**Background**

A university teaching lab runs a course on satellite antenna pointing. It needs a bench test rig: a two-axis pointing joint, driven by linear actuators, that aims a dummy dish and feed. Students watch the joint work, load it and measure it. About 5 rigs a year are wanted, for this lab and others like it.

**Goals**

- The dish points anywhere within 45° of straight ahead, in every direction.
- It crosses that cone, edge to edge, within 8 s.
- It can be commanded in steps of 0.02° or finer.
- With the motors stopped, free play at the dish is at most ±0.5° anywhere in the cone.
- The feed's tip carries a further 0.5 kg on an M6 thread.
- Each actuator is rated for 150 N.
- The dish stays where it is when power is cut.
- A controller fault must not break the joint.
- The joint's moving parts can be seen at work.

**Constraints**

- The dish is at least 250 mm across. It carries no signal.
- Length is at most 500 mm when pointing straight ahead, and mass at most 8 kg.
- The rig bolts to four M6 threads in the bench top, 106 mm front to back and 126 mm across. The front pair is 15 mm behind the bench's edge, and the dish may hang over it.
- The lab's controller box drives two NEMA 17 stepper motors at 24 V and 1.5 A a phase. Its stop button cuts their supply. The rig joins it through one connector.
- Use is indoors and dry, a few hours a week, with hand tools for service.
- This is a middle-priced product: cost matters, but less than how well it points.
- The maker is a small engineering firm with printing, sheet work, welding, machining and finishing, and with outside suppliers for castings, mouldings, gears, springs, circuit boards and heat treatment.

---

**What the rods must hold**

I expect 1.6 kg on the dish side, centred at most 60 mm ahead of its last pivot, 0.5 kg of payload 168 mm ahead, and 1.2 kg of carrier and rings. Those are light loads. The angle is the hard part: 45° every way is a lot for push rods.

**Doubling the tilt**

A plain gimbal with rods on a 75 mm lever needs 2 × 75 × sin 45° = 106 mm of stroke. A 40 mm lever brings that to 57 mm, but leaves 28 mm of lever at the edge and still swings each rod end through 45°.

So the rods tilt a carrier, and a gear at its front rolls round an equal, fixed gear at its rear. The dish then tilts twice as far as the carrier. The carrier needs only 22.5°, which is 57 mm of stroke on a 75 mm lever, and 69 mm of lever remains at the edge. I give it 63 mm.

Each gear hangs in a cross ring. Sector gears beside the rings would leave less play, but they suit only the carrier's two pivot axes, which stay parallel. The other two lean toward each other by twice the carrier's tilt. Teeth in rings round each gear's pole roll in any direction with one pair.

**Centres 60 mm apart**

The rings set the gears' size. At 25° the corner of a ring's cap, 44.5 mm out and 9 mm forward, reaches 44.5 sin 25° + 9 cos 25° = 27 mm toward the other ring. Half of 60 mm leaves 3 mm on each side; centres of 50 mm would collide. Module 3 with 20 virtual teeth gives 60 mm.

The rings of teeth curve away from each other, so they touch nearly at a point. The gears are therefore 42CrMo4, turned, milled at indexed tilts, hardened on the teeth and lapped as a pair. Across the plane of tilt only the rings' curvature holds the dish, and with 0.03 mm of backlash I estimate ±0.6° at full tilt, more than the ±0.5° allowed. This play goes with the backlash's root, so the gears are lapped and set to 0.015 mm: 0.6 × √(0.015 / 0.03) = 0.42°. In the plane of tilt, 0.015 mm at 30 mm radius is ±0.014°.

**Force at each rod**

The dish turns twice as fast as the carrier, so its lever counts double. Torque at the carrier is 9.81 × (1.6 × 0.18 + 0.5 × 0.396 + 1.2 × 0.03) = 5.1 N·m. With the gimbal axes upright and level, one rod would carry 5.1 / 0.075 = 68 N. On the diagonals two rods share it: 5.1 × 0.707 / 0.075 = 48 N each, against 150 N rated.

The screw is T6 × 1. At 150 N it needs about 150 × 2.75 mm × tan(3.3° + 8.8°) = 0.09 N·m with a friction coefficient of 0.15. Its 3.3° lead angle is well below the friction angle, so it holds without a brake. A 4 mm lead would run back, and would step the dish by 0.03°. With 1 mm, a full step is 0.005 mm, or 0.008° at the dish.

**Actuators that swivel whole**

An eye travels on an arc, so a rod can't run in a fixed guide. A fixed slide with a link would need two ball joints as well, and the link would add its own length. Instead each whole actuator swivels in a GE15 spherical bearing in its post, using about 5° of the bearing's 8°.

The motor is a non-captive linear stepper, whose screw passes through the hollow rotor. That saves a coupling and a thrust bearing, at the price of a screw that stands out behind. An aluminium nose carries the motor. A stainless sleeve screws into it, clamps the bearing's inner ring and guides the 9.44 mm chromed rod. At full extension 19 mm of rod is still in the sleeve.

A key pin over a flat keeps the rod from turning, so motor torque stays inside the actuator. Its 0.15 mm of play lets the rod turn about ±4°, which costs 0.02 mm, or 0.035° at the dish, on each reversal. A peg in the post ends the actuator's own roll at ±24°, before the leads pull.

In front, a 12.66 mm ball stud runs between a brass liner and a screwed brass seat in a steel eye. The neck allows 35°.

**When the controller fails**

Both rods at their ends together would tilt the carrier beyond 25°. Each gear therefore has a conical rim, and the two rims meet at 27° in any direction. The ball studs have then used 32°.

A motor stalled there at 220 N wedges the rims, and I estimate 1.2 kN on one pivot. The pivots are GE6 spherical bearings on alloy steel pins. At the carrier's inner face, 8 mm from the bearing's middle, an 8 mm shank sees 1,200 × 8 / 50 mm³ = 190 MPa. The carrier's wall is only 6 mm thick there, so a cap clamps each pin's head to hold it square; the foot of one rod's eye serves as such a cap. Each head is ground to its own seat and cap. The front ring's two pins in the carrier are eccentric, and set the backlash.

**Structure for five a year**

Moulds and castings don't pay at this number. The pedestal and base plate are milled 6061. The stand from solid would start as a 2.6 kg block and mostly become chips, so it is a milled upright and foot with laser-cut gussets, welded, and bored for the bearings afterwards.

The carrier is a 6061 tube, 114 mm across, with four windows. They leave four bars, and the gears in plain view. The shafts and cross rings are C45. The dish is a bought, domed mesh strainer blank with a bent steel rim. The feed is a turned tube and head.

**Leads and finding home**

No cable crosses the gimbal. Motor and sensor leads are clipped to the nose and to the post, flex only between the two, and end at a board with one 12-way socket. A Hall sensor on each nose finds a magnet in the rod, through aluminium and stainless steel. Both rods home together, which keeps the stop rims apart.

**Assembly and service**

The pedestal, fixed shaft and stand go on the base plate first, then the actuators. The gimbal is built and its mesh set on the bench. It slides on to the fixed shaft and is drawn home by one M6 screw from behind, through the pedestal and a notch in the stand. The rods' ball joints follow, then the dish group, held by one M6 through the feed tube. Shims behind the ball liners take up wear.

**Check against the brief**

- Cone of 45°: met. The worst direction ends at 49.5°, where a rod is fully out.
- Edge to edge in 8 s: 57 mm at 10 mm/s takes 5.7 s. Motor torque at that speed, 600 rpm, is to be tested.
- Steps of 0.02°: met, 0.008°.
- Play of ±0.5°: to be measured at the dish. Near the cone's edge I estimate 0.42° across the tilt, the price of ring teeth, or 0.46° with the key pins' 0.035°. The screws' nuts, the motors' bearings, the rear ball joints and the gimbal's eight pivot bearings add to that, and only 0.04° is left for them all, or ±0.025 mm along a rod. I must add up their makers' clearances before release; if the sum is larger, the motors need preloaded nuts, or the bearings a closer clearance class. Lapping to 0.015 mm takes longer, and whether the mesh still runs free over the whole cone is to be tested.
- 0.5 kg on M6: met, at 48 N a rod straight ahead with the weight's centre at the tip. Even the whole 5.1 N·m on one rod, at the edge's 69 mm lever, is 74 N against 150 N. Each 10 mm farther out adds about 1 N.
- 150 N rating: to be tested.
- Holding without power: met by the screw's lead angle.
- Controller fault: stops are in place; the 1.2 kN wedge load is to be tested.
- Moving parts in view: met. The gears run open in grease, and will collect dust.
- Safe fingers: missed. The gears and the rings can crush a student's finger, and so can the carrier's ends against the shafts' flanges. A clear polycarbonate guard on its own stand must enclose the rig and the dish's whole sweep, with a switch that cuts the controller box's supply when it is opened. The dish sweeps below the bench top, so the guard's shape and stand have to be worked out from the bench's height and thickness, and the switch's wiring agreed with the lab.
- Dish: met, 276 mm.
- Length: met, 451 mm with the screws' tails.
- Mass: 6.7 kg estimated, to be weighed.
- Bench: met. The four holes are 106 mm by 126 mm apart, and the base plate ends 12 mm ahead of the front pair, 3 mm short of the bench's edge. At full downward tilt the rim stays about 60 mm in front of the bench's edge.
- Controller: met, with two NEMA 17 motors at 24 V and 1.5 A a phase, and one socket.
- Service with hand tools: met for greasing, shims and backlash. A replaced pivot pin needs its head ground to fit, so I keep the depths of every seat and cap on record, and supply pins ready ground.
- Cost: not costed. Lapping the gears and grinding the pin heads are hand work, and their hours and the suppliers' prices have to be added up before release.

The steppers count from home with no encoder, so a lost step goes unseen until the next homing.

The model below still has no guard. I won't release it until that is put right.

design.py (build123d, millimetres) builds the pieces and their assembly, and ends with product, the parts list, where each made piece names the folder of its shop programs. Its other words: bodies: what moves as one, the first standing still; joins: how the copies of a body hold; joints: a tree, each at 0 in the pose drawn; stops: copies that meet at the end of a range; loops: pins that close a linkage; couples: gears, screws, belts and cables; cables: drawn only; order: each copy with the way it comes from, and how far; show: about six seconds of the product at work; stands: false if it is held, hung or bolted down; mounted: what a wall, door or bench holds; yearly: how many are made in a year; spec: the ratings, loads, sizes and flows of such a product; drives: what moves each axis; tools: tool points with their payload. Part 1 of 2:

FILE: design.py
"""Two-axis antenna pointing joint: two linear steppers tilt a carrier, and a pair of ring-toothed spherical gears doubles the tilt at the dish."""

import math

from build123d import *


# ---- Layout. x runs along the neutral axis, from the fixed gear's centre.
BENCH_Z = 97.1
AXIS_Z = 49  # heights count from the bench top
MODULE, TEETH, PRESSURE_ANGLE = 3, 20, 20
BACKLASH = 0.015  # lapped flanks, set with the eccentric pins. Across the tilt, ring teeth leave the dish 0.42 degrees each way at full tilt; that goes with the root of this size
CENTRES = MODULE * TEETH
GIMBAL_ROLL = 45  # the pivots and the rod eyes lie on the diagonals
EYE_R = 75
POST_X, POST_Y, POST_Z = -131, 53, 101
STROKE = 63
TILT = 25  # of each gimbal axis, to either side. The controller keeps the two tilts together inside the same cone
STOP_TILT = 27  # the gears' stop rims meet on this cone, where the ball studs have used 32 of their 35 degrees and the rear bearings 5.4 of their 8
RING_ANGLE, CARRIER_ANGLE, ACTUATOR_ROLL = 11.5, 14, 5

# ---- Screws: pitch, tap drill, clearance hole
PITCH = {2: 0.4, 3: 0.5, 4: 0.7, 5: 0.8, 6: 1}
CORE = {2: 1.6, 3: 2.5, 4: 3.3, 5: 4.2, 6: 5}
CLEAR = {2: 2.2, 3: 3.4, 4: 4.5, 5: 5.5, 6: 6.6}
SUNK_HEAD = 2.24  # ISO 10642, times d
LEAD_IN = 0.4
PLAY = 0.04  # comes off the shaft in a running or slip fit
TIGHT, FREE = 0.02, 0.02  # a bought dowel's hole is reamed so much under in the piece that keeps it, and over in the other

# ---- Base plate, pedestal and stand
BASE_X, BASE_L, BASE_W, BASE_T, BASE_CORNER = -118, 130, 150, 12, 10
TABLE_HOLES = [(x, y) for x in (-53, 53) for y in (-63, 63)]
PEDESTAL_X, PEDESTAL_T, PEDESTAL_R, PEDESTAL_BEVEL = -53, 23, 36, 1.5
PEDESTAL_DROP = AXIS_Z - BASE_T
PEDESTAL_SCREW_Y, PEDESTAL_DOWEL_Y, PEDESTAL_TAP, PEDESTAL_ACCESS_D = 29, 12, 15, 14
BASE_DOWEL_D, BASE_DOWEL_DEPTH = 5, 9
FOOT_X, FOOT_L, FOOT_W, FOOT_T = -129, 58, 140, 8
FOOT_SCREWS = [*((x, y) for x in (-22, 20) for y in (-63.5, 63.5)), (20, 0)]
FOOT_DOWELS = [(20, -30), (20, 30)]
FOOT_TOP = BASE_T + FOOT_T
WELD_SINK, WELD_GAP, GUSSET_TAB = 1.5, 0.1, (6, 14)  # upright and gussets stand in grooves of the foot while they are welded
POST_T, POST_W, POST_HEAD_R, POST_BLEND, WALL_H = 12, 34, 22, 8, 33
POST_H = POST_Z - FOOT_TOP
KEY_NOTCH_R = 7  # lets a straight key reach the fixed gear's screw
GUSSET_T, GUSSET_TIP, GUSSET_NOTCH = 3.04, 1.5, 3
FRONT_GUSSET, REAR_GUSSET = (24, 55), (20, 42)  # along the foot, up the post

# ---- Rear ball joint: spherical plain bearing GE15, ISO 12240-1
SWIVEL_BORE, SWIVEL_D, SWIVEL_INNER_W, SWIVEL_OUTER_W, SWIVEL_BALL_D = 15, 26, 12, 9, 22
SWIVEL_SEAT = SWIVEL_D - TIGHT  # N7
SWIVEL_TILT = 5
POST_BORE = 23
PEG_D, PEG_L, PEG_R, PEG_DEPTH, NOTCH_W, NOTCH_H = 4, 14, 16.5, 8, 17, 11.5  # a peg in the post, in a notch of the nose, ends the actuator's roll
COLLAR_D, COLLAR_T, COLLAR_BORE, COLLAR_SCREW_R, COLLAR_SCREW_SINK = 43, 5, 22, 17.5, 2

# ---- Motor: NEMA 17, 31 mm hole square, 22 mm pilot
MOTOR_W, MOTOR_L, MOTOR_HOLES, MOTOR_PILOT_D, MOTOR_PILOT_H, MOTOR_TAP = 42.3, 39, 31, 22, 2, 4.5
FRONT_BELL, STACK, BELL_CORNER, STACK_CORNER = 11.5, 14, 3, 6.5
ROTOR_D, ROTOR_SHAFT_D, ROTOR_NUT_L, AIR_GAP = 25.6, 12, 20, 0.2
MOTOR_BEARING_D, MOTOR_BEARING_W, MOTOR_BEARING_X = 21, 5, (-7, -36)
SCREW_D, SCREW_LEAD, SCREW_L = 6, 1, 90
SCREW_STUD, SCREW_PILOT_D, SCREW_PILOT_L, SCREW_SLOT = 8.5, 4.5, 2.5, (1.2, 2)

# ---- Nose, sleeve and rod. x runs from the rear ball's centre.
MOTOR_X, NOSE_FLANGE_T, BARREL_D, NECK_D, NECK_L = -36, 8, 33, 19, 2.5
NOSE_BORE, NOSE_THREAD_D, NOSE_THREAD_PITCH, NOSE_THREAD_L, NOSE_PILOT_D = 13, 14, 1, 14, 12.5
SENSOR_X, SENSOR_FLAT_L, SENSOR_FLAT_H, SENSOR_SCREW_Y, SENSOR_TAP = -19, 15, 9, 9.5, 6
SLEEVE_D, SLEEVE_END, SLEEVE_BORE = 18, 48, 9.5
SLEEVE_TAIL, SLEEVE_THREAD_START, SLEEVE_RELIEF = -30, -18, 2
DRIVE_HOLE_D, DRIVE_HOLE_DEPTH = 2, 3  # for a tubular pin driver
KEY_X, KEY_HEAD_D, KEY_HEAD_T = 42.5, 6.5, 1.5
KEY_SEAT, KEY_THREAD_D, KEY_PITCH, KEY_DOG_D, KEY_RELIEF, KEY_SLOT = 8.2, 5, 0.5, 4.2, 0.9, 0.8
KEY_PLAY = 0.15  # between the dog and the rod's flat, so that the tightened pin doesn't clamp the rod
ROD_D, ROD_FRONT, ROD_FLAT_Y, ROD_FLAT_FRONT = SLEEVE_BORE - 0.06, -10.5, 3.3, -42  # x from the front ball's centre
SHORTEST, LONGEST = -POST_X - STROKE / 2, -POST_X + STROKE / 2
ROD_BACK = MOTOR_X + MOTOR_PILOT_H - SHORTEST  # meets the motor's pilot when retracted
ROD_FLAT_BACK = KEY_X - KEY_DOG_D / 2 - LONGEST  # meets the key pin when extended
ROD_FRONT_TAP, ROD_BACK_TAP, MAGNET_D, MAGNET_L, MAGNET_DEPTH = 11, 10, 3, 8, 17.5

# ---- Front ball joint
SOCKET_D, BALL_NECK_D, BALL_SWING = 12.7, 5, 35
BALL_D = SOCKET_D - PLAY
BALL_FACE, STUD_COLLAR_D, STUD_L, STUD_KEY, STUD_KEY_DEPTH = 4.8, 8, 9, 3, 3.5
EYE_D, EYE_T, SEAT_FLANGE_D, SEAT_FLANGE_T = 25, 9, 24, 4
SEAT_THREAD_D, SEAT_PITCH, SEAT_RELIEF, SEAT_BACK, SEAT_KEY, TAKE_UP = 18, 1, 1.6, -1, 6, 0.3
EYE_FLOOR, LINER_SHIM_T = -3.7, 0.2  # the shim is chosen from 0.1 to 0.4 to take up the ball's end play, new or worn
LOCK_X, LOCK_ANGLE, LOCK_L, LOCK_LUG_W = 1, 60, 4, 8
PAD_D, PAD_FREE, PAD_T = 3, 2, 1.5  # the lock screw squeezes a rubber pad from its free length into the seat's thread

# ---- Gears and shafts. x runs from the gear's centre toward its pole.
PITCH_R = CENTRES / 2
TIP_R, ROOT_R, BASE_R = PITCH_R + MODULE, PITCH_R - 1.25 * MODULE, PITCH_R * math.cos(math.radians(PRESSURE_ANGLE))
RING_STEP = 360 / TEETH
FIXED_RINGS, MOVING_RINGS = [k * RING_STEP for k in range(4)], [(k + 0.5) * RING_STEP for k in range(4)]  # degrees from the pole
GEAR_D, GEAR_BACK, GEAR_BEVEL, GEAR_SPOT_D = 60, -10, 1, 17
STOP_LAND, STOP_RIM_T = (20, 21.5), 2  # the rims touch so far from the line of centres
SPIGOT_D, SPIGOT_L, GEAR_TAP, GEAR_DOWEL_D, GEAR_DOWEL_R, GEAR_DOWEL_DEPTH = 20, 6, 12, 3, 6.8, 5.5
GEAR_FLOOR = GEAR_BACK + SPIGOT_L + 0.5
SHAFT_D, SHAFT_FILLET, FLANGE_D, FLANGE_T = 24, 3, 72, 9
SHAFT_BORE, SHAFT_SCREW_X, FIXED_PILOT_D, OUTPUT_PILOT_D, PILOT_L = 11, -24, 30, 24, 2.5
FLANGE_SCREW_R, OUTPUT_FACE, OUTPUT_SCREW_R = 28, -59, 21
FLANGE_DOWEL_D, FLANGE_DOWEL_DEPTH = 4, 5.5

# ---- Gimbal. In its frame z is the gear's pivot axis and y the carrier's.
BEARING_BORE, BEARING_D, BEARING_W, BEARING_INNER_W, BEARING_BALL_D = 6, 14, 4, 6, 10  # spherical plain bearing GE6, ISO 12240-1
BEARING_RELIEF, BEARING_RELIEF_DEPTH = 12, 6
BEARING_SEAT = BEARING_D - 0.01  # N7
PIN_HEAD_D, PIN_HEAD_T, PIN_SUNK, PIN_D, PIN_REACH, PIN_TAP = 12, 3, 2, 8, 12, 6
PIN_NIP = 0.04  # a head stands so much higher than its recess, so that the cap clamps the pin square
PIN_FIT_STOCK = 0.25  # a head is turned so much thicker, then ground to the measured depths of its own seat and cap, plus the nip, within 0.01; the three stay together
THROW, PIN_SLOT = 0.4, (1.6, 0.8)  # of the front ring's eccentric pins
SHIM_D, SHIM_T = 7, 0.2  # chosen from 0.1 to 0.4 to centre each ring and take up its end play
CARRIER_D, CARRIER_BORE, CARRIER_END, CARRIER_FLAT, BAR_W = 114, 99, 16, 55.5, 26
WINDOW_END, WINDOW_CORNER, WINDOW_SIDE, WINDOW_FLOOR = 1, 5, 47, 33
RING_D, RING_BORE, RING_W, RING_CAP_FLAT, RING_INNER_FLAT = 90, 75, 18, 40.5, 32.5  # bore and flats
RING_BEARING_FLAT = CARRIER_FLAT - PIN_REACH
GEAR_BEARING_FACE = RING_CAP_FLAT - PIN_REACH
CAP_T, CAP_L, CAP_W, CAP_CORNER = 4, 31, 25, 5.5
CAP_SCREWS = [(x, y) for x in (-10, 10) for y in (-6.5, 6.5)]
RING_CAP_W, RING_CAP_CORNER = 35, 4
RING_CAP_SCREWS = [(0, -12), (0, 12)]
EYE_H = EYE_R - CARRIER_FLAT
EYE_DOWEL_D, EYE_DOWEL_DEPTH = 4, 5.5

# ---- Dish and feed. x runs from the moving gear's centre.
HUB_D, HUB_NECK_D, HUB_NECK_L, DISH_X = 58, 51, 3.5, 72
HUB_SET_X, HUB_SET_ANGLE = 67, 108
DISH_D, DISH_FLAT_R, DISH_CURVE_R, DISH_DEPTH, RIM_D = 276, 55, 115, 22.5, 4
MESH_PITCH, WIRE_W, WIRE_T, CLOTH_ROLL = 4.5, 0.5, 0.4, -32
EYELET_D, EYELET_R, EYELET_ANGLE = 14, 125, 19  # two openings in the mesh, either side of the rim's joint
RIM_R, RIM_X = (DISH_D - RIM_D) / 2, DISH_X + DISH_DEPTH + 2 * WIRE_T + RIM_D / 2
RIM_JOINT, RIM_GAP, SPLICE_D, SPLICE_ANGLE = 0, 0.2, 3, 28  # degrees from the gear's pivot axis; degrees; mm; degrees
FEED_X, FEED_D, FEED_END = DISH_X + 2 * WIRE_T, 46, 160
FEED_BORE, FEED_FLOOR, FEED_STUB_D, FEED_STUB_L, FEED_SCREW_R, FEED_TAP = 36, 9, 18, 10.5, 14, 7.5
HEAD_D, HEAD_START, HEAD_END, HEAD_BEVEL, HEAD_SCREW_X, HEAD_SCREW_ANGLE = 61, 132, 168, 5.5, 155, 35
PAYLOAD_TAP_D = 6

# ---- Boards
HOME_BOARD, JUNCTION_BOARD = (13, 25, 1), (90, 20, 1.6)
JUNCTION_H, JUNCTION_SCREW_Y, SPACER_D, SPACER_L = 13, 16.5, 6, 4
MOTOR_SOCKET_Y, SENSOR_SOCKET_Y, SOCKET_MOUTH, HOME_SOCKET_X, HALL_X = 38, 26, 9, 3.2, -3
XH, PH, SH, MICRO_FIT = (12.4, 6.1, 7, 9.8), (7.9, 4.8, 6, 8), (5, 2.9, 4.25, 6.3), (21.65, 7.4, 9.9, 0)  # across, thick, deep; deep with its plug
SOCKET_WALL, SOCKET_FLOOR, SOCKET_KEY, PLUG_GRIP = 0.6, 1.5, 1.2, 0.04
CLIP_BORE, CLIP_T, CLIP_W, CLIP_REACH, CLIP_Y, CLIP_H, CLIP_TAP = 5, 1, 6.4, 8, 46, 46, 8

DOWN, UP = (Align.CENTER, Align.CENTER, Align.MAX), (Align.CENTER, Align.CENTER, Align.MIN)
TO_X, TO_MINUS_X, TO_Y, TO_MINUS_Y, TO_MINUS_Z = Rot(0, 90, 0), Rot(0, -90, 0), Rot(-90, 0, 0), Rot(90, 0, 0), Rot(180, 0, 0)  # where z points


def polar(r, angle):
    return r * math.cos(math.radians(angle)), r * math.sin(math.radians(angle))


def diagonals(r):
    return [polar(r, 45 + 90 * k) for k in range(4)]


def outline(points, plane=Plane.XY):
    """A closed sketch through points (u, v). A third number reaches the point on an arc of that radius, positive if clockwise."""
    with BuildSketch(plane) as sketch:
        with BuildLine():
            for a, b in zip(points, [*points[1:], points[0]]):
                if len(b) == 3:
                    RadiusArc(a[:2], b[:2], b[2])
                elif math.dist(a[:2], b) > 1e-6:
                    Line(a[:2], b)
        make_face()
    return sketch.sketch


def chamfered_square(width, corner):
    h = width / 2
    return [p for sy, sz in ((1, 1), (-1, 1), (-1, -1), (1, -1)) for p in [(sy * h, sz * (h - corner)), (sy * (h - corner), sz * h)][:: sy * sz]]


def drilled(d, depth, lead_in=0.0):
    """A hole down from each current location."""
    Cylinder(d / 2, depth, align=DOWN, mode=Mode.SUBTRACT)
    if lead_in:
        Cone(d / 2, d / 2 + lead_in, lead_in, align=DOWN, mode=Mode.SUBTRACT)


def tapped(d, depth):
    """A blind tapped hole, drilled three pitches deeper."""
    drilled(d, depth)
    drilled(CORE[d], depth + 3 * PITCH[d])


def countersunk(d, depth):
    drilled(CLEAR[d], depth, (SUNK_HEAD * d - CLEAR[d]) / 2)


# ======== Base ========

ON_PEDESTAL = PEDESTAL_X - PEDESTAL_T / 2 - BASE_X
BASE_TAPS = [(FOOT_X - BASE_X + x, y) for x, y in FOOT_SCREWS]
BASE_DOWELS = [*((FOOT_X - BASE_X + x, y) for x, y in FOOT_DOWELS), (ON_PEDESTAL, -PEDESTAL_DOWEL_Y), (ON_PEDESTAL, PEDESTAL_DOWEL_Y)]
BASE_SUNK = [(ON_PEDESTAL, -PEDESTAL_SCREW_Y), (ON_PEDESTAL, PEDESTAL_SCREW_Y)]


def make_base_plate():
    with BuildPart() as plate:
        with BuildSketch():
            RectangleRounded(BASE_L, BASE_W, BASE_CORNER)
        extrude(amount=BASE_T)
        with Locations(Pos(0, 0, BASE_T)):
            with Locations(*TABLE_HOLES):
                countersunk(6, BASE_T)
            with Locations(*BASE_TAPS):
                drilled(6, BASE_T)
            with Locations(*BASE_DOWELS):
                drilled(BASE_DOWEL_D - TIGHT, BASE_T, LEAD_IN)
        with Locations(*[Pos(*p) * TO_MINUS_Z for p in BASE_SUNK]):
            countersunk(6, BASE_T)
    return plate.part


PEDESTAL_OUTLINE = [(PEDESTAL_R, -PEDESTAL_DROP), (PEDESTAL_R, 0), (0, PEDESTAL_R, -PEDESTAL_R), (-PEDESTAL_R, 0, -PEDESTAL_R), (-PEDESTAL_R, -PEDESTAL_DROP)]


def make_pedestal():
    with BuildPart() as pedestal:
        extrude(outline(PEDESTAL_OUTLINE, Plane.YZ), amount=PEDESTAL_T, dir=(-1, 0, 0))
        chamfer(pedestal.faces().sort_by(Axis.X)[0].edges().sort_by(Axis.Z)[1:], PEDESTAL_BEVEL)
        with Locations(TO_X):
            drilled(FIXED_PILOT_D, PILOT_L + 0.5, LEAD_IN)
            drilled(PEDESTAL_ACCESS_D, PEDESTAL_T)
        with Locations(*[Pos(0, y, z) * TO_X for y, z in diagonals(FLANGE_SCREW_R)]):
            tapped(6, 13)
        with Locations(Pos(0, 0, FLANGE_SCREW_R) * TO_X):
            drilled(FLANGE_DOWEL_D - TIGHT, FLANGE_DOWEL_DEPTH, LEAD_IN)
        with Locations(Pos(-PEDESTAL_T / 2, 0, -PEDESTAL_DROP) * TO_MINUS_Z):
            with Locations((0, -PEDESTAL_SCREW_Y), (0, PEDESTAL_SCREW_Y)):
                tapped(6, PEDESTAL_TAP)
            with Locations((0, -PEDESTAL_DOWEL_Y), (0, PEDESTAL_DOWEL_Y)):
                drilled(BASE_DOWEL_D + FREE, BASE_DOWEL_DEPTH, LEAD_IN)
    return pedestal.part


ON_FOOT = POST_X - FOOT_X
TAB_SLOT_W = 3.2
TAB_SLOTS = [(ON_FOOT + side * (POST_T + sum(GUSSET_TAB)) / 2, y) for side in (-1, 1) for y in (-POST_Y, POST_Y)]
TAB_SLOT_L = GUSSET_TAB[1] - GUSSET_TAB[0] + TAB_SLOT_W


def make_stand_foot():
    """Its underside is faced, and its holes are made, after welding."""
    with BuildPart() as foot:
        Box(FOOT_L, FOOT_W, FOOT_T, align=UP)
        with BuildSketch(Plane.XY.offset(FOOT_T)):
            with Locations((ON_FOOT, 0)):
                Rectangle(POST_T + WELD_GAP, FOOT_W)
            with Locations(*TAB_SLOTS):
                SlotOverall(TAB_SLOT_L, TAB_SLOT_W)
        extrude(amount=-WELD_SINK, mode=Mode.SUBTRACT)
        with Locations(*[Pos(*p) * TO_MINUS_Z for p in FOOT_SCREWS]):
            drilled(CLEAR[6], FOOT_T)
        with Locations(*[Pos(*p) * TO_MINUS_Z for p in FOOT_DOWELS]):
            drilled(BASE_DOWEL_D + FREE, FOOT_T, LEAD_IN)
    return foot.part


def upright_outline():
    """Two round-headed posts on a cross wall, counter-clockwise in y and z."""
    side, reach = POST_W / 2, POST_HEAD_R + POST_BLEND
    drop = math.sqrt(reach**2 - (side + POST_BLEND) ** 2)
    neck = (side + POST_BLEND) * POST_HEAD_R / reach, drop * POST_HEAD_R / reach

    def post(y):
        return [(y + side, POST_H - drop), (y + neck[0], POST_H - neck[1], POST_BLEND), (y, POST_H + POST_HEAD_R, -POST_HEAD_R), (y - neck[0], POST_H - neck[1], -POST_HEAD_R), (y - side, POST_H - drop, POST_BLEND)]

    inner, r, axis = POST_Y - side, KEY_NOTCH_R, AXIS_Z - FOOT_TOP
    notch = [(r, WALL_H), (r, axis), (0, axis - r, r), (-r, axis, r), (-r, WALL_H)]
    saddle = [(inner, WALL_H + POST_BLEND), (inner - POST_BLEND, WALL_H, POST_BLEND), *notch, (POST_BLEND - inner, WALL_H), (-inner, WALL_H + POST_BLEND, POST_BLEND)]
    return [(POST_Y + side, -WELD_SINK), *post(POST_Y), *saddle, *post(-POST_Y), (-POST_Y - side, -WELD_SINK)]


PEGS = [(-POST_T / 2, side * (POST_Y - PEG_R), POST_H) for side in (-1, 1)]


def make_stand_upright():
    with BuildPart() as upright:
        extrude(outline(upright_outline(), Plane.YZ), amount=POST_T / 2, both=True)
        with Locations(*[Pos(POST_T / 2, y, POST_H) * TO_X for y in (-POST_Y, POST_Y)]):
            drilled(SWIVEL_SEAT, (POST_T + SWIVEL_OUTER_W) / 2, LEAD_IN)
            drilled(POST_BORE, POST_T)
            with Locations(*diagonals(COLLAR_SCREW_R)):
                tapped(3, 8)
        with Locations(*[Pos(POST_T / 2, y, JUNCTION_H) * TO_X for y in (-JUNCTION_SCREW_Y, JUNCTION_SCREW_Y)]):
            drilled(3, POST_T)
        with Locations(*[Pos(-POST_T / 2, y, CLIP_H) * TO_MINUS_X for y in (-CLIP_Y, CLIP_Y)]):
            tapped(3, CLIP_TAP)
        with Locations(*[Pos(*p) * TO_MINUS_X for p in PEGS]):
            drilled(PEG_D - TIGHT, PEG_DEPTH, 0.3)
    return upright.part


def gusset_outline(length, height):
    """The notch in the corner clears the upright's weld bead, and the tab stands in a slot of the foot."""
    (start, end), depth = GUSSET_TAB, WELD_SINK - 0.3
    return [(GUSSET_NOTCH, 0), (start, 0), (start, -depth), (end, -depth), (end, 0), (length, 0), (length, GUSSET_TIP), (GUSSET_TIP, height), (0, height), (0, GUSSET_NOTCH)]


def make_front_gusset():
    with BuildPart() as gusset:
        extrude(outline(gusset_outline(*FRONT_GUSSET)), amount=GUSSET_T / 2, both=True)
    return gusset.part


def make_rear_gusset():
    with BuildPart() as gusset:
        extrude(outline(gusset_outline(*REAR_GUSSET)), amount=GUSSET_T / 2, both=True)
    return gusset.part


# ======== Actuator. Turned outlines are (x, radius). ========

COLLAR_FACE = POST_T / 2 + COLLAR_T
COLLAR_OUTSIDE = [(SWIVEL_OUTER_W / 2, SWIVEL_D / 2 - 0.35), (SWIVEL_OUTER_W / 2 + 0.3, SWIVEL_D / 2 - 0.05), (POST_T / 2, SWIVEL_D / 2 - 0.05), (POST_T / 2, COLLAR_D / 2), (COLLAR_FACE - 0.5, COLLAR_D / 2), (COLLAR_FACE, COLLAR_D / 2 - 0.5)]


def make_bearing_collar():
    with BuildPart() as collar:
        revolve(outline([*COLLAR_OUTSIDE, (COLLAR_FACE, COLLAR_BORE / 2), (SWIVEL_OUTER_W / 2, COLLAR_BORE / 2)]), Axis.X)
        with Locations(*[Pos(COLLAR_FACE, y, z) * TO_X for y, z in diagonals(COLLAR_SCREW_R)]):
            drilled(CLEAR[3], COLLAR_T)
            drilled(6, COLLAR_SCREW_SINK)
    return collar.part


NOSE_FACE, BARREL_START = -SWIVEL_INNER_W / 2, MOTOR_X + NOSE_FLANGE_T
BARREL_END = NOSE_FACE - NECK_L
BARREL = [(NOSE_FACE, NECK_D / 2), (BARREL_END, NECK_D / 2), (BARREL_END, BARREL_D / 2 - 1.5), (BARREL_END - 1.5, BARREL_D / 2), (BARREL_START, BARREL_D / 2)]
MOTOR_SCREWS = diagonals(MOTOR_HOLES / math.sqrt(2))
NOSE_FLANGE = [((y - z) / math.sqrt(2), (y + z) / math.sqrt(2)) for y, z in chamfered_square(MOTOR_W, BELL_CORNER)]  # stands on a corner
NOSE_SCREWS = [polar(MOTOR_HOLES / math.sqrt(2), 90 * k) for k in range(4)]


NOSE_PILOT_END = NOSE_FACE - NOSE_THREAD_L - 2 * NOSE_THREAD_PITCH
NOTCH_END = SENSOR_X + SENSOR_FLAT_L / 2 - 2
SWIVEL_ROLL = round(math.degrees(math.asin(NOTCH_W / BARREL_D) - PEG_D / 2 / PEG_R))  # to either side, until the peg meets the notch's edge
FLANGE_SIDES = [Rot(side, 0, 0) * Pos(MOTOR_X + NOSE_FLANGE_T / 2, 0, MOTOR_W / 2) for side in (-45, 45)]


def make_nose():
    """Carries the motor behind the rear ball. The motor's recess and the sleeve's pilot bore are turned in one chucking.
    The flat takes the home sensor's board, the notch the roll peg, and the lower side of the flange a lead clip."""
    with BuildPart() as nose:
        extrude(outline(NOSE_FLANGE, Plane.YZ.offset(MOTOR_X)), amount=NOSE_FLANGE_T, dir=(1, 0, 0))
        revolve(outline([(NOSE_FACE, 0), *BARREL, (BARREL_START, 0)]), Axis.X)
        with Locations(Pos(NOSE_FACE, 0, 0) * TO_X):
            drilled(NOSE_THREAD_D, NOSE_THREAD_L, LEAD_IN)
            drilled(NOSE_BORE, NOSE_FACE - NOSE_PILOT_END)
        with Locations(Pos(NOSE_PILOT_END, 0, 0) * TO_X):
            drilled(NOSE_PILOT_D, NOSE_PILOT_END - MOTOR_X, (NOSE_BORE - NOSE_PILOT_D) / 2)
        with Locations(Pos(MOTOR_X, 0, 0) * TO_MINUS_X):
            drilled(MOTOR_PILOT_D + PLAY, MOTOR_PILOT_H + 0.5, LEAD_IN)
            with Locations(*NOSE_SCREWS):
                drilled(CLEAR[3], NOSE_FLANGE_T)
        with Locations((SENSOR_X, 0, SENSOR_FLAT_H)):
            Box(SENSOR_FLAT_L, BARREL_D, BARREL_D, align=UP, mode=Mode.SUBTRACT)
            with Locations((0, -SENSOR_SCREW_Y), (0, SENSOR_SCREW_Y)):
                tapped(2, SENSOR_TAP)
        with Locations(((NOTCH_END + NOSE_FACE) / 2, 0, NOTCH_H)):
            Box(NOSE_FACE - NOTCH_END, NOTCH_W, BARREL_D, align=UP, mode=Mode.SUBTRACT)
        with Locations(*FLANGE_SIDES):
            tapped(3, CLIP_TAP)
    return nose.part


SLEEVE_THREAD_END = NOSE_FACE - SLEEVE_RELIEF + 0.5
SLEEVE_RELIEF_D, SLEEVE_JOURNAL_D, SLEEVE_PILOT_D = NOSE_THREAD_D - 1.5 * NOSE_THREAD_PITCH, SWIVEL_BORE - PLAY / 2, NOSE_PILOT_D - PLAY / 2
SLEEVE_TAIL_OUTSIDE = [
    (SLEEVE_TAIL, SLEEVE_PILOT_D / 2 - LEAD_IN), (SLEEVE_TAIL + LEAD_IN, SLEEVE_PILOT_D / 2), (SLEEVE_THREAD_START, SLEEVE_PILOT_D / 2), (SLEEVE_THREAD_START + 0.75, NOSE_THREAD_D / 2),
    (NOSE_FACE + 0.5, NOSE_THREAD_D / 2), (NOSE_FACE + 1, SLEEVE_JOURNAL_D / 2), (-NOSE_FACE, SLEEVE_JOURNAL_D / 2), (-NOSE_FACE, SLEEVE_D / 2),
]
DRIVE_HOLES = diagonals((SLEEVE_D + SLEEVE_BORE) / 4)


def make_guide_sleeve():
    """Guides the rod. Its M14 x 1 thread draws it into the nose and clamps the rear ball, and its plain tail centres it on the motor. Stainless, so that the home magnet's field passes."""
    with BuildPart() as sleeve:
        revolve(outline([(SLEEVE_TAIL, 0), *SLEEVE_TAIL_OUTSIDE, (SLEEVE_END - 0.5, SLEEVE_D / 2), (SLEEVE_END, SLEEVE_D / 2 - 0.5), (SLEEVE_END, 0)]), Axis.X)
        with Locations(Pos(SLEEVE_THREAD_END + SLEEVE_RELIEF / 2, 0, 0) * TO_X):
            Cylinder(NOSE_THREAD_D / 2, SLEEVE_RELIEF, mode=Mode.SUBTRACT)
            Cylinder(SLEEVE_RELIEF_D / 2, SLEEVE_RELIEF)
        with Locations(Pos(SLEEVE_END, 0, 0) * TO_X, Pos(SLEEVE_TAIL, 0, 0) * TO_MINUS_X):
            drilled(SLEEVE_BORE, SLEEVE_END - SLEEVE_TAIL, 0.3)
        with Locations(*[Pos(SLEEVE_END, y, z) * TO_X for y, z in DRIVE_HOLES]):
            drilled(DRIVE_HOLE_D, DRIVE_HOLE_DEPTH)
        with Locations(Pos(KEY_X, -SLEEVE_D / 2, 0) * TO_MINUS_Y):
            drilled(KEY_HEAD_D + 0.5, SLEEVE_D / 2 - KEY_SEAT)
            drilled(KEY_THREAD_D, SLEEVE_D / 2)
    return sleeve.part


KEY_TIP, KEY_THREAD_START = ROD_FLAT_Y + KEY_PLAY, SLEEVE_BORE / 2 + 0.1
KEY_OUTLINE = [
    (KEY_TIP, KEY_DOG_D / 2 - 0.1), (KEY_TIP + 0.1, KEY_DOG_D / 2), (KEY_THREAD_START, KEY_DOG_D / 2), (KEY_THREAD_START + 0.4, KEY_THREAD_D / 2), (KEY_SEAT - KEY_RELIEF, KEY_THREAD_D / 2),
    (KEY_SEAT - KEY_RELIEF, KEY_DOG_D / 2), (KEY_SEAT, KEY_DOG_D / 2), (KEY_SEAT, KEY_HEAD_D / 2), (KEY_SEAT + KEY_HEAD_T - 0.3, KEY_HEAD_D / 2), (KEY_SEAT + KEY_HEAD_T, KEY_HEAD_D / 2 - 0.3),
]


def make_key_pin():
    """A dog-point screw, M5 x 0.5. Its head lands on the sleeve's spot face, which sets the dog's play over the rod's flat."""
    with BuildPart() as key:
        revolve(outline([(KEY_TIP, 0), *KEY_OUTLINE, (KEY_SEAT + KEY_HEAD_T, 0)]), Axis.X)
        with Locations(Pos(KEY_SEAT + KEY_HEAD_T, 0, 0) * TO_X):
            Box(KEY_SLOT, KEY_HEAD_D, KEY_SLOT, align=DOWN, mode=Mode.SUBTRACT)
    return key.part


def make_push_rod():
    """The key pin runs on the flat. The reamed mouth behind centres the lead screw, and the long core hole holds the home magnet."""
    with BuildPart() as rod:
        with Locations(Pos(ROD_FRONT, 0, 0) * TO_X):
            Cylinder(ROD_D / 2, ROD_FRONT - ROD_BACK, align=DOWN)
        chamfer(rod.edges().filter_by(GeomType.CIRCLE), 0.5)
        with Locations(Pos((ROD_FLAT_FRONT + ROD_FLAT_BACK) / 2, -ROD_FLAT_Y, 0) * TO_MINUS_Y):
            Box(ROD_FLAT_FRONT - ROD_FLAT_BACK, ROD_D, ROD_D, align=UP, mode=Mode.SUBTRACT)
        with Locations(Pos(ROD_FRONT, 0, 0) * TO_X):
            tapped(5, ROD_FRONT_TAP)
        with Locations(Pos(ROD_BACK, 0, 0) * TO_MINUS_X):
            drilled(SCREW_PILOT_D, SCREW_PILOT_L + 0.5, 0.3)
            drilled(SCREW_PILOT_D - 0.2, SCREW_PILOT_L + 1)
            drilled(4, ROD_BACK_TAP)
            drilled(CORE[4], MAGNET_DEPTH)
    return rod.part


def on_sphere(d, x):
    return x, math.sqrt(d * d / 4 - x * x)


BALL_NECK_X = -on_sphere(BALL_D, BALL_NECK_D / 2)[1]
STUD_BALL = [on_sphere(BALL_D, BALL_FACE), (0, BALL_D / 2, -BALL_D / 2), (BALL_NECK_X, BALL_NECK_D / 2, -BALL_D / 2), (ROD_FRONT + 2.5, BALL_NECK_D / 2), (ROD_FRONT + 1, STUD_COLLAR_D / 2), (ROD_FRONT, STUD_COLLAR_D / 2)]
STUD_RELIEF_D, STUD_RELIEF_L = 3.8, 2
STUD_SHANK = [(ROD_FRONT, STUD_RELIEF_D / 2), (ROD_FRONT - STUD_RELIEF_L, STUD_RELIEF_D / 2), (ROD_FRONT - STUD_RELIEF_L, 2.5), (ROD_FRONT - STUD_L + 0.6, 2.5), (ROD_FRONT - STUD_L, 1.9)]


def make_ball_stud():
    with BuildPart() as stud:
        revolve(outline([(BALL_FACE, 0), *STUD_BALL, *STUD_SHANK, (ROD_FRONT - STUD_L, 0)]), Axis.X)
        with BuildSketch(Plane.YZ.offset(BALL_FACE)):
            RegularPolygon(STUD_KEY / 2, 6, major_radius=False)
        extrude(amount=-STUD_KEY_DEPTH, mode=Mode.SUBTRACT)
        with Locations(Pos(BALL_FACE, 0, 0) * TO_X):
            drilled(STUD_KEY + 0.1, STUD_KEY_DEPTH + 1.5)
    return stud.part


LIP_X, LIP_R = polar(SOCKET_D / 2, 180 - BALL_SWING - math.degrees(math.asin(BALL_NECK_D / SOCKET_D)))
EYE_BORE, EYE_MOUTH, EYE_THREAD_END = SEAT_THREAD_D - SEAT_PITCH, SOCKET_D + 0.3, SEAT_BACK - 1.1
LOCK_SEAT = SEAT_THREAD_D / 2 + PAD_T + LOCK_L
LOCK = Pos(LOCK_X, 0, LOCK_SEAT)


def eye_outline():
    """Counter-clockwise in y and z. The lug is the flat that the lock screw's head lands on."""
    r, corner_r = EYE_D / 2, math.hypot(LOCK_SEAT, LOCK_LUG_W / 2)
    lug, half, flank = 90 + LOCK_ANGLE, math.degrees(math.atan2(LOCK_LUG_W / 2, LOCK_SEAT)), math.degrees(math.acos(r / corner_r))
    return [(r, -EYE_H), (r, 0), (*polar(r, lug - half - flank), -r), polar(corner_r, lug - half), polar(corner_r, lug + half), (-r, -r / 2), (-r, -EYE_H)]


def eye_bracket():
    """Holds the front ball's liner and seat, on a foot that also keeps a pivot pin in."""
    with BuildPart() as eye:
        with BuildSketch(Plane.XY.offset(-EYE_H)):
            RectangleRounded(CAP_L, CAP_W, CAP_CORNER)
        extrude(amount=CAP_T)
        extrude(outline(eye_outline(), Plane.YZ), amount=EYE_T / 2, both=True)
        with Locations(Pos(EYE_T / 2, 0, 0) * TO_X):
            drilled(SEAT_THREAD_D, EYE_T / 2 - EYE_THREAD_END)
            drilled(EYE_BORE, EYE_T / 2 - EYE_FLOOR)
            drilled(EYE_MOUTH, EYE_T)
        with Locations(Rot(LOCK_ANGLE, 0, 0) * LOCK):
            drilled(4, LOCK_SEAT - EYE_MOUTH / 2)
        with Locations(*[(x, y, CAP_T - EYE_H) for x, y in CAP_SCREWS]):
            countersunk(4, CAP_T)
        with Locations(Pos(0, 0, -EYE_H) * TO_MINUS_Z):
            drilled(PIN_HEAD_D, PIN_HEAD_T - PIN_SUNK, 0.3)
            drilled(EYE_DOWEL_D + FREE, EYE_DOWEL_DEPTH)
    return eye.part


def make_near_eye():
    return eye_bracket()


def make_far_eye():
    with BuildPart() as eye:
        add(eye_bracket())
        mirror(about=Plane.XZ, mode=Mode.REPLACE)
    return eye.part


LINER_FACE, LINER_BACK, LINER_R = SEAT_BACK - TAKE_UP, EYE_FLOOR + LINER_SHIM_T, (EYE_BORE - PLAY) / 2
LINER_OUTSIDE = [(LINER_FACE, LINER_R - 0.2), (LINER_FACE - 0.2, LINER_R), (LINER_BACK + 0.3, LINER_R), (LINER_BACK, LINER_R - 0.3)]
LINER_INSIDE = [on_sphere(SOCKET_D, LINER_FACE), (LIP_X, LIP_R, -SOCKET_D / 2), (LINER_BACK, LIP_R + LIP_X - LINER_BACK)]


def make_ball_liner():
    """The rear half of the socket, which the dish's weight pulls the ball into: 30 mm2 of greased brass, on a shim on the eye's shoulder"""
    with BuildPart() as liner:
        revolve(outline([*LINER_INSIDE, *reversed(LINER_OUTSIDE)]), Axis.X)
    return liner.part


SEAT_FACE, SEAT_SHOULDER = EYE_T / 2 + SEAT_FLANGE_T, EYE_T / 2
SEAT_THREAD_END, SEAT_RELIEF_D = SEAT_SHOULDER - SEAT_RELIEF, SEAT_THREAD_D - 1.5 * SEAT_PITCH
SEAT_OUTSIDE = [
    (SEAT_BACK, SEAT_THREAD_D / 2 - 0.6), (SEAT_BACK + 0.6, SEAT_THREAD_D / 2), (SEAT_THREAD_END, SEAT_THREAD_D / 2), (SEAT_THREAD_END, SEAT_RELIEF_D / 2), (SEAT_SHOULDER, SEAT_RELIEF_D / 2),
    (SEAT_SHOULDER, SEAT_FLANGE_D / 2), (SEAT_FACE - 0.8, SEAT_FLANGE_D / 2), (SEAT_FACE, SEAT_FLANGE_D / 2 - 0.8),
]
SEAT_INSIDE = [(SEAT_BACK, SOCKET_D / 2 + 0.3), (SEAT_BACK + 0.3, SOCKET_D / 2), (0, SOCKET_D / 2), (on_sphere(SOCKET_D, SEAT_KEY / 2)[1], SEAT_KEY / 2, SOCKET_D / 2), (SEAT_FACE, SEAT_KEY / 2)]


def make_ball_seat():
    """The front half of the socket. Its M18 x 1 thread takes the rod's push, and a hex key draws its flange tight on the eye with 5 N m; grease goes in through the key hole.
    The lock screw's head lands on the eye, so only the pad's 70 N reach the thread and keep it from working loose."""
    with BuildPart() as seat:
        revolve(outline([SEAT_INSIDE[0], *SEAT_OUTSIDE, (SEAT_FACE, 0), (SEAT_BACK, 0)]), Axis.X)
        revolve(outline([(SEAT_BACK, 0), *SEAT_INSIDE, (SEAT_FACE, 0)]), Axis.X, mode=Mode.SUBTRACT)
        with BuildSketch(Plane.YZ.offset(SEAT_FACE)):
            RegularPolygon(SEAT_KEY / 2, 6, major_radius=False)
        extrude(amount=-SEAT_FACE, mode=Mode.SUBTRACT)
    return seat.part


# ======== Gears and shafts ========


def half_tooth(r):
    """Half the angle that an involute tooth fills at radius r."""
    involute = lambda angle: math.tan(angle) - angle
    return math.degrees((math.pi * MODULE - BACKLASH) / (4 * PITCH_R) + involute(math.radians(PRESSURE_ANGLE)) - involute(math.acos(min(BASE_R / r, 1))))


def arc_to(a, b, c):
    """The outline point c, reached from a on the arc through b."""
    turn = (b[0] - a[0]) * (c[1] - b[1]) - (b[1] - a[1]) * (c[0] - b[0])
    return (*c, -math.dist(a, b) * math.dist(b, c) * math.dist(a, c) / (2 * turn))


FLANK_RADII = [BASE_R, (BASE_R + PITCH_R) / 2, PITCH_R, (PITCH_R + TIP_R) / 2, TIP_R]


def ring_teeth(rings):
    """The gear's meridian from the pole outward: two arcs a flank, a land at each tip and a round root, up to the tip of the last ring."""
    points = [(TIP_R, 0) if rings[0] == 0 else (ROOT_R, 0)]
    root_r = ((BASE_R * math.sin(gap := math.radians(RING_STEP / 2 - half_tooth(BASE_R)))) ** 2 / (rise := BASE_R * math.cos(gap) - ROOT_R) + rise) / 2
    for ring in rings:
        up = [polar(r, ring - half_tooth(r)) for r in FLANK_RADII]
        down = [polar(r, ring + half_tooth(r)) for r in reversed(FLANK_RADII)]
        if ring:
            points += [(*up[0], root_r), arc_to(*up[:3]), arc_to(*up[2:])]
        if ring != rings[-1]:
            points += [(*down[0], -TIP_R), arc_to(*down[:3]), arc_to(*down[2:]), (*polar(ROOT_R, ring + RING_STEP / 2), root_r)]
    return points


STOP_RIM = [polar(math.hypot(PITCH_R, s), STOP_TILT + math.degrees(math.atan2(s, PITCH_R))) for s in STOP_LAND]
RIM_BACK = STOP_RIM[1][0] - STOP_RIM_T
GEAR_BODY = [(RIM_BACK, STOP_RIM[1][1]), (RIM_BACK - STOP_RIM[1][1] + GEAR_D / 2, GEAR_D / 2), (GEAR_BACK + GEAR_BEVEL, GEAR_D / 2), (GEAR_BACK, GEAR_D / 2 - GEAR_BEVEL)]


def gear_face(rings):
    """The last ring runs out into the stop rim. Its conical land lies in the plane midway between the gears at STOP_TILT, so the two lands meet flat in any direction of tilt."""
    return [*ring_teeth(rings), *STOP_RIM]


def spherical_gear(rings):
    """Hardened, lapped with its mate, and run in molybdenum disulphide grease."""
    with BuildPart() as gear:
        revolve(outline([*gear_face(rings), *GEAR_BODY, (GEAR_BACK, 0)]), Axis.X)
        with Locations(Pos(GEAR_BACK, 0, 0) * TO_MINUS_X):
            drilled(SPIGOT_D, GEAR_FLOOR - GEAR_BACK, LEAD_IN)
        with Locations(Pos(GEAR_FLOOR, 0, 0) * TO_MINUS_X):
            tapped(6, GEAR_TAP)
        with Locations(Pos(GEAR_FLOOR, 0, GEAR_DOWEL_R) * TO_MINUS_X):
            drilled(GEAR_DOWEL_D + FREE, GEAR_DOWEL_DEPTH)
        with Locations(*[Rot(side, 0, 0) * Pos(0, 0, GEAR_BEARING_FACE) for side in (0, 180)]):
            Cylinder(GEAR_SPOT_D / 2, GEAR_D / 2 - GEAR_BEARING_FACE, align=UP, mode=Mode.SUBTRACT)
            drilled(BEARING_SEAT, BEARING_W, LEAD_IN)
            drilled(BEARING_RELIEF, BEARING_RELIEF_DEPTH)
    return gear.part


def make_fixed_gear():
    """A tooth stands at its pole."""
    return spherical_gear(FIXED_RINGS)


def make_moving_gear():
    """A hollow lies at its pole."""
    return spherical_gear(MOVING_RINGS)


SHAFT_END = GEAR_BACK + SPIGOT_L


def shaft_outline(face):
    """From the gear's spigot to the rim of a flange that bears at x = face."""
    spigot, back = (SPIGOT_D - PLAY / 2) / 2, face + FLANGE_T
    return [(SHAFT_END, spigot - 0.5), (SHAFT_END - 0.5, spigot), (GEAR_BACK, spigot), (GEAR_BACK, SHAFT_D / 2), (back + SHAFT_FILLET, SHAFT_D / 2), (back, SHAFT_D / 2 + SHAFT_FILLET, SHAFT_FILLET), (back, FLANGE_D / 2 - 0.8), (back - 0.8, FLANGE_D / 2)]


def pilot_outline(face, d):
    pilot = (d - PLAY / 2) / 2
    return [(face - PILOT_L, pilot - 0.5), (face - PILOT_L + 0.5, pilot), (face, pilot), (face, FLANGE_D / 2 - 0.5), (face + 0.5, FLANGE_D / 2)]


def flanged_shaft(face, pilot_d):
    with BuildPart() as shaft:
        revolve(outline([(SHAFT_END, 0), *shaft_outline(face), *reversed(pilot_outline(face, pilot_d)), (face - PILOT_L, 0)]), Axis.X)
        with Locations(Pos(face - PILOT_L, 0, 0) * TO_MINUS_X):
            drilled(SHAFT_BORE, SHAFT_SCREW_X - face + PILOT_L)
            drilled(CLEAR[6], SHAFT_END - face + PILOT_L)
        with Locations(Pos(SHAFT_END, 0, GEAR_DOWEL_R) * TO_X):
            drilled(GEAR_DOWEL_D - TIGHT / 2, GEAR_DOWEL_DEPTH)
    return shaft.part


FIXED_SCREWS = [polar(FLANGE_SCREW_R, 90 * k) for k in range(4)]
FIXED_DOWEL = polar(FLANGE_SCREW_R, 90 - GIMBAL_ROLL)
OUTPUT_SCREWS, OUTPUT_DOWEL = [(-OUTPUT_SCREW_R, 0), (OUTPUT_SCREW_R, 0)], (0, OUTPUT_SCREW_R)


def make_fixed_shaft():
    with BuildPart() as shaft:
        add(flanged_shaft(PEDESTAL_X, FIXED_PILOT_D))
        with Locations(*[Pos(PEDESTAL_X, y, z) * TO_MINUS_X for y, z in FIXED_SCREWS]):
            drilled(CLEAR[6], FLANGE_T)
        with Locations(Pos(PEDESTAL_X, *FIXED_DOWEL) * TO_MINUS_X):
            drilled(FLANGE_DOWEL_D + FREE, FLANGE_DOWEL_DEPTH, LEAD_IN)
    return shaft.part


def make_output_shaft():
    with BuildPart() as shaft:
        add(flanged_shaft(OUTPUT_FACE, OUTPUT_PILOT_D))
        with Locations(*[Pos(OUTPUT_FACE, y, z) * TO_MINUS_X for y, z in OUTPUT_SCREWS]):
            drilled(CLEAR[5], FLANGE_T)
        with Locations(Pos(OUTPUT_FACE, *OUTPUT_DOWEL) * TO_MINUS_X):
            drilled(FLANGE_DOWEL_D + FREE, FLANGE_T, LEAD_IN)
    return shaft.part


# ======== Gimbal ========


def ring_outside():
    """A circle with four flats, counter-clockwise in y and z."""
    y, z = on_sphere(RING_D, RING_BEARING_FLAT), on_sphere(RING_D, RING_CAP_FLAT)[::-1]
    half = [(y[0], -y[1]), y, (*z, -RING_D / 2), (-z[0], z[1]), (-y[0], y[1], -RING_D / 2)]
    return [*half, (-y[0], -y[1]), (-z[0], -z[1], -RING_D / 2), (z[0], -z[1]), (y[0], -y[1], -RING_D / 2)]


def ring_inside():
    """The bore, with a flat under each ring cap, and corners that a cutter leaves."""
    r, corner = RING_BORE / 2, 8
    z = RING_INNER_FLAT - corner
    y = math.sqrt((r - corner) ** 2 - z * z)
    u, v = y * r / (r - corner), z * r / (r - corner)
    half = [(r, 0), (u, v, -r), (y, RING_INNER_FLAT, -corner), (-y, RING_INNER_FLAT), (-u, v, -corner), (-r, 0, -r)]
    return [*half, *((-p[0], -p[1], *p[2:]) for p in half[1:])]


def pin_hole(depth):
    drilled(PIN_HEAD_D, PIN_SUNK, 0.3)
    drilled(PIN_D, depth)


def make_cross_ring():
    with BuildPart() as ring:
        extrude(outline(ring_outside(), Plane.YZ), amount=RING_W / 2, both=True)
        extrude(outline(ring_inside(), Plane.YZ), amount=RING_W, both=True, mode=Mode.SUBTRACT)
        with Locations(*[Rot(side, 0, 0) * Pos(0, 0, RING_BEARING_FLAT) for side in (90, 270)]):
            drilled(BEARING_SEAT, BEARING_W, LEAD_IN)
            drilled(BEARING_RELIEF, PIN_REACH)
        with Locations(*[Rot(side, 0, 0) * Pos(0, 0, RING_CAP_FLAT) for side in (0, 180)]):
            pin_hole(PIN_REACH)
            with Locations(*RING_CAP_SCREWS):
                drilled(4, PIN_REACH)
    return ring.part


JOURNAL_D, PIN_SHANK_D, PIN_HEAD_R = BEARING_BORE - PLAY / 2, PIN_D - PLAY / 2, (PIN_HEAD_D - 2 * PLAY) / 2  # the pin slides in and out while its shim is chosen
BEARING_MIDDLE = -PIN_REACH - BEARING_W / 2
PIN_END, PIN_SHOULDER, PIN_TOP = BEARING_MIDDLE - BEARING_INNER_W / 2, BEARING_MIDDLE + BEARING_INNER_W / 2 + SHIM_T, PIN_HEAD_T - PIN_SUNK + PIN_NIP


def pin_outline(stock=0.0):
    journal, shank = JOURNAL_D / 2 + stock, PIN_SHANK_D / 2 + stock
    return [(PIN_END, journal - 0.4), (PIN_END + 0.4, journal), (PIN_SHOULDER, journal), (PIN_SHOULDER, shank - 0.3), (PIN_SHOULDER + 0.3, shank), (-PIN_SUNK, shank), (-PIN_SUNK, PIN_HEAD_R), (PIN_TOP - 0.3, PIN_HEAD_R), (PIN_TOP, PIN_HEAD_R - 0.3)]


def make_pivot_pin():
    """Its head stands proud of the flat, and is the pilot of the cap that keeps it in. An M3 screw in the head pulls it out."""
    with BuildPart() as pin:
        revolve(outline([(PIN_END, 0), *pin_outline(), (PIN_TOP, 0)]), Axis.X)
        with Locations(Pos(PIN_TOP, 0, 0) * TO_X):
            tapped(3, PIN_TAP)
    return pin.part

def make_eccentric_pin():
    """Its journal is off centre toward -y. Turned 15 degrees by their slots, the two pins move the front gear 0.1 toward or from the fixed one, and 0.01 aside.
    They are set until the mesh just runs free over the whole cone, and then clamped by their caps"""
    points = pin_outline()
    with BuildPart() as pin:
        revolve(outline([(PIN_SHOULDER, 0), *points[3:], (PIN_TOP, 0)]), Axis.X)
        revolve(outline([(x, r - THROW) for x, r in [(PIN_END, 0), *points[:3], (PIN_SHOULDER, 0)]]), Axis((0, -THROW, 0), (1, 0, 0)))
        with Locations(Pos(PIN_TOP, 0, 0) * TO_X):
            tapped(3, PIN_TAP)
            Box(PIN_SLOT[0], PIN_HEAD_D, PIN_SLOT[1], align=DOWN, mode=Mode.SUBTRACT)
    return pin.part


def pin_cap(length, width, corner, screws):
    with BuildPart() as cap:
        with BuildSketch():
            RectangleRounded(length, width, corner)
        extrude(amount=CAP_T)
        with Locations(*[(x, y, CAP_T) for x, y in screws]):
            countersunk(4, CAP_T)
        with Locations(TO_MINUS_Z):
            drilled(PIN_HEAD_D, PIN_HEAD_T - PIN_SUNK, 0.3)
    return cap.part


def make_ring_cap():
    return pin_cap(RING_W, RING_CAP_W, RING_CAP_CORNER, RING_CAP_SCREWS)


def make_carrier_cap():
    return pin_cap(CAP_L, CAP_W, CAP_CORNER, CAP_SCREWS)


# Seats on the carrier's flats, as (degrees about x from z, x, shift across the bar). The front ones are shifted by the eccentric pins' throw.
PIN_SEATS, NEAR_EYE_SEAT = [(90, 0, 0), (90, CENTRES, THROW), (270, CENTRES, -THROW), (270, 0, 0)], (0, 0, 0)


def on_carrier(side, x, shift=0):
    return Rot(side, 0, 0) * Pos(x, shift, CARRIER_FLAT)


def make_carrier():
    """A tube with four windows, which leave two end rings and four flat bars."""
    length = CENTRES + 2 * CARRIER_END
    with BuildPart() as carrier:
        with BuildSketch(Plane.YZ.offset(-CARRIER_END)):
            Circle(CARRIER_D / 2)
            Circle(CARRIER_BORE / 2, mode=Mode.SUBTRACT)
        extrude(amount=length)
        chamfer(carrier.edges().filter_by(GeomType.CIRCLE), 0.5)
        with Locations(*[on_carrier(90 * k, CENTRES / 2) for k in range(4)]):
            Box(length, CARRIER_D, CARRIER_D, align=UP, mode=Mode.SUBTRACT)
        with BuildSketch(*[Plane(Rot(90 * k, 0, 0) * Pos(CENTRES / 2, 0, WINDOW_FLOOR)) for k in range(4)]):
            with Locations(*[(0, side * (BAR_W / 2 + WINDOW_SIDE) / 2) for side in (-1, 1)]):
                RectangleRounded(CENTRES - 2 * WINDOW_END, WINDOW_SIDE - BAR_W / 2, WINDOW_CORNER)
        extrude(amount=CARRIER_D / 2, mode=Mode.SUBTRACT)
        with Locations(*[on_carrier(*seat) for seat in PIN_SEATS]):
            pin_hole(PIN_REACH)
        with Locations(on_carrier(*NEAR_EYE_SEAT)):
            drilled(EYE_DOWEL_D - TIGHT, PIN_REACH, LEAD_IN)
        with Locations(*[on_carrier(*seat) * Pos(*p) for seat in [*PIN_SEATS, NEAR_EYE_SEAT] for p in CAP_SCREWS]):
            drilled(4, PIN_REACH)
    return carrier.part


# ======== Dish and feed ========

HUB_BACK = -OUTPUT_FACE
HUB_OUTSIDE = [(HUB_BACK, HUB_NECK_D / 2), (HUB_BACK + HUB_NECK_L, HUB_NECK_D / 2), (HUB_BACK + HUB_NECK_L, HUB_D / 2), (DISH_X - 0.5, HUB_D / 2), (DISH_X, HUB_D / 2 - 0.5)]


FEED_SCREWS = [polar(FEED_SCREW_R, 30 + 120 * k) for k in range(3)]
HUB_SET = Rot(HUB_SET_ANGLE, 0, 0) * Pos(HUB_SET_X, 0, HUB_D / 2)


def make_dish_hub():
    with BuildPart() as hub:
        revolve(outline([(HUB_BACK, 0), *HUB_OUTSIDE, (DISH_X, 0)]), Axis.X)
        with Locations(Pos(HUB_BACK, 0, 0) * TO_MINUS_X):
            drilled(OUTPUT_PILOT_D, PILOT_L + 0.5, LEAD_IN)
        with Locations(Pos(DISH_X, 0, 0) * TO_X):
            drilled(FEED_STUB_D, DISH_X - HUB_BACK, LEAD_IN)
        with Locations(*[Pos(HUB_BACK, y, z) * TO_MINUS_X for y, z in OUTPUT_SCREWS]):
            drilled(5, DISH_X - HUB_BACK)
        with Locations(Pos(HUB_BACK, *OUTPUT_DOWEL) * TO_MINUS_X):
            drilled(FLANGE_DOWEL_D - TIGHT, FLANGE_DOWEL_DEPTH, LEAD_IN)
        with Locations(*[Pos(DISH_X, y, z) * TO_X for y, z in FEED_SCREWS]):
            tapped(4, FEED_TAP)
        with Locations(HUB_SET):
            drilled(5, HUB_D / 2)
    return hub.part


FEED_TAIL, FEED_R, FEED_STUB_R = FEED_X - FEED_STUB_L, (FEED_D - PLAY) / 2, (FEED_STUB_D - PLAY) / 2
FEED_STUB = [(FEED_TAIL, FEED_STUB_R - 0.8), (FEED_TAIL + 0.8, FEED_STUB_R), (FEED_X, FEED_STUB_R)]


def make_feed_tube():
    """Its stub centres the mesh and the hub. Three screws through its floor clock the mesh and clamp it, so that nothing turns on the wires, and the hub's set screw locks the stub.
    The middle hole passes the gear's screw."""
    with BuildPart() as feed:
        revolve(outline([(FEED_TAIL, 0), *FEED_STUB, (FEED_X, FEED_R), (FEED_END - 0.8, FEED_R), (FEED_END, FEED_R - 0.8), (FEED_END, 0)]), Axis.X)
        with Locations(Pos(FEED_END, 0, 0) * TO_X):
            drilled(FEED_BORE, FEED_END - FEED_X - FEED_FLOOR)
            drilled(SHAFT_BORE, FEED_END - FEED_TAIL)
        with Locations(*[Pos(FEED_X, y, z) * TO_MINUS_X for y, z in FEED_SCREWS]):
            drilled(CLEAR[4], FEED_FLOOR)
    return feed.part


HEAD_OUTSIDE = [(HEAD_START, FEED_D / 2 + 1.5), (HEAD_START + 6, HEAD_D / 2), (HEAD_END - HEAD_BEVEL, HEAD_D / 2), (HEAD_END, HEAD_D / 2 - HEAD_BEVEL)]
HEAD_SCREWS = [Rot(side, 0, 0) * Pos(HEAD_SCREW_X, 0, HEAD_D / 2) for side in (0, -90)]


def make_feed_head():
    """The M6 hole in its end takes the payload."""
    with BuildPart() as head:
        revolve(outline([(HEAD_START, 0), *HEAD_OUTSIDE, (HEAD_END, 0)]), Axis.X)
        with Locations(Pos(HEAD_START, 0, 0) * TO_MINUS_X):
            drilled(FEED_D, FEED_END - HEAD_START, LEAD_IN)
            drilled(PAYLOAD_TAP_D, HEAD_END - HEAD_START)
        with Locations(*HEAD_SCREWS):
            drilled(4, HEAD_D / 4)
    return head.part


EYELETS = [polar(EYELET_R, 90 + RIM_JOINT + side * EYELET_ANGLE) for side in (-1, 1)]


def cloth_layer(layer):
    """One set of parallel wires of the dished mesh."""
    back, front = layer * WIRE_T, (layer + 1) * WIRE_T
    brim = lambda t: (DISH_X + DISH_DEPTH + t, DISH_FLAT_R + math.sqrt((DISH_CURVE_R - t) ** 2 - (DISH_CURVE_R - DISH_DEPTH - t) ** 2))
    hole, edge, slots = FEED_STUB_D / 2 + 0.05, RIM_R + 1, int(2 * (RIM_R - 2) / MESH_PITCH)
    section = [(DISH_X + back, hole), (DISH_X + back, DISH_FLAT_R), (*brim(back), DISH_CURVE_R - back), (brim(back)[0], edge), (brim(front)[0], edge), brim(front), (DISH_X + front, DISH_FLAT_R, front - DISH_CURVE_R), (DISH_X + front, hole)]
    with BuildPart() as cloth:
        revolve(outline(section), Axis.X)
        with BuildSketch(Plane.YZ.offset(DISH_X)):
            with Locations(Rot(0, 0, CLOTH_ROLL + 90 * layer)):
                with GridLocations(MESH_PITCH, MESH_PITCH, slots, 1):
                    Rectangle(MESH_PITCH - WIRE_W, DISH_D)
            Circle(RIM_R - 1, mode=Mode.INTERSECT)
            Circle(FEED_SCREW_R + CLEAR[4], mode=Mode.SUBTRACT)
            with Locations(*FEED_SCREWS):
                Circle(CLEAR[4] / 2)
            with Locations(*EYELETS):
                Circle(EYELET_D / 2)
        extrude(amount=2 * DISH_DEPTH, both=True, mode=Mode.SUBTRACT)
    return cloth.part


def make_dish_mesh():
    """Warp and weft."""
    return Compound([cloth_layer(0), cloth_layer(1)])


def bent_rod(d, radius, angle):
    """An arc about x that starts on +z."""
    with BuildPart() as rod:
        with BuildSketch(Plane.XZ):
            with Locations((0, radius)):
                Circle(d / 2)
        revolve(axis=Axis.X, revolution_arc=angle)
    return rod.part


SPLICE_R = RIM_R + (RIM_D + SPLICE_D) / 2


def make_dish_rim():
    # A hoop of rod welded to the cloth, since the shop has no edge crimper
    return bent_rod(RIM_D, RIM_R, 360 - RIM_GAP)


def make_rim_splice():
    """Welded across the hoop's joint."""
    return bent_rod(SPLICE_D, SPLICE_R, SPLICE_ANGLE)


# ======== Boards ========


def bare_board(size, holes, hole_d):
    with BuildPart() as board:
        Box(*size, align=UP)
        with Locations(*[(x, y, size[2]) for x, y in holes]):
            drilled(hole_d, size[2])
    return board.part
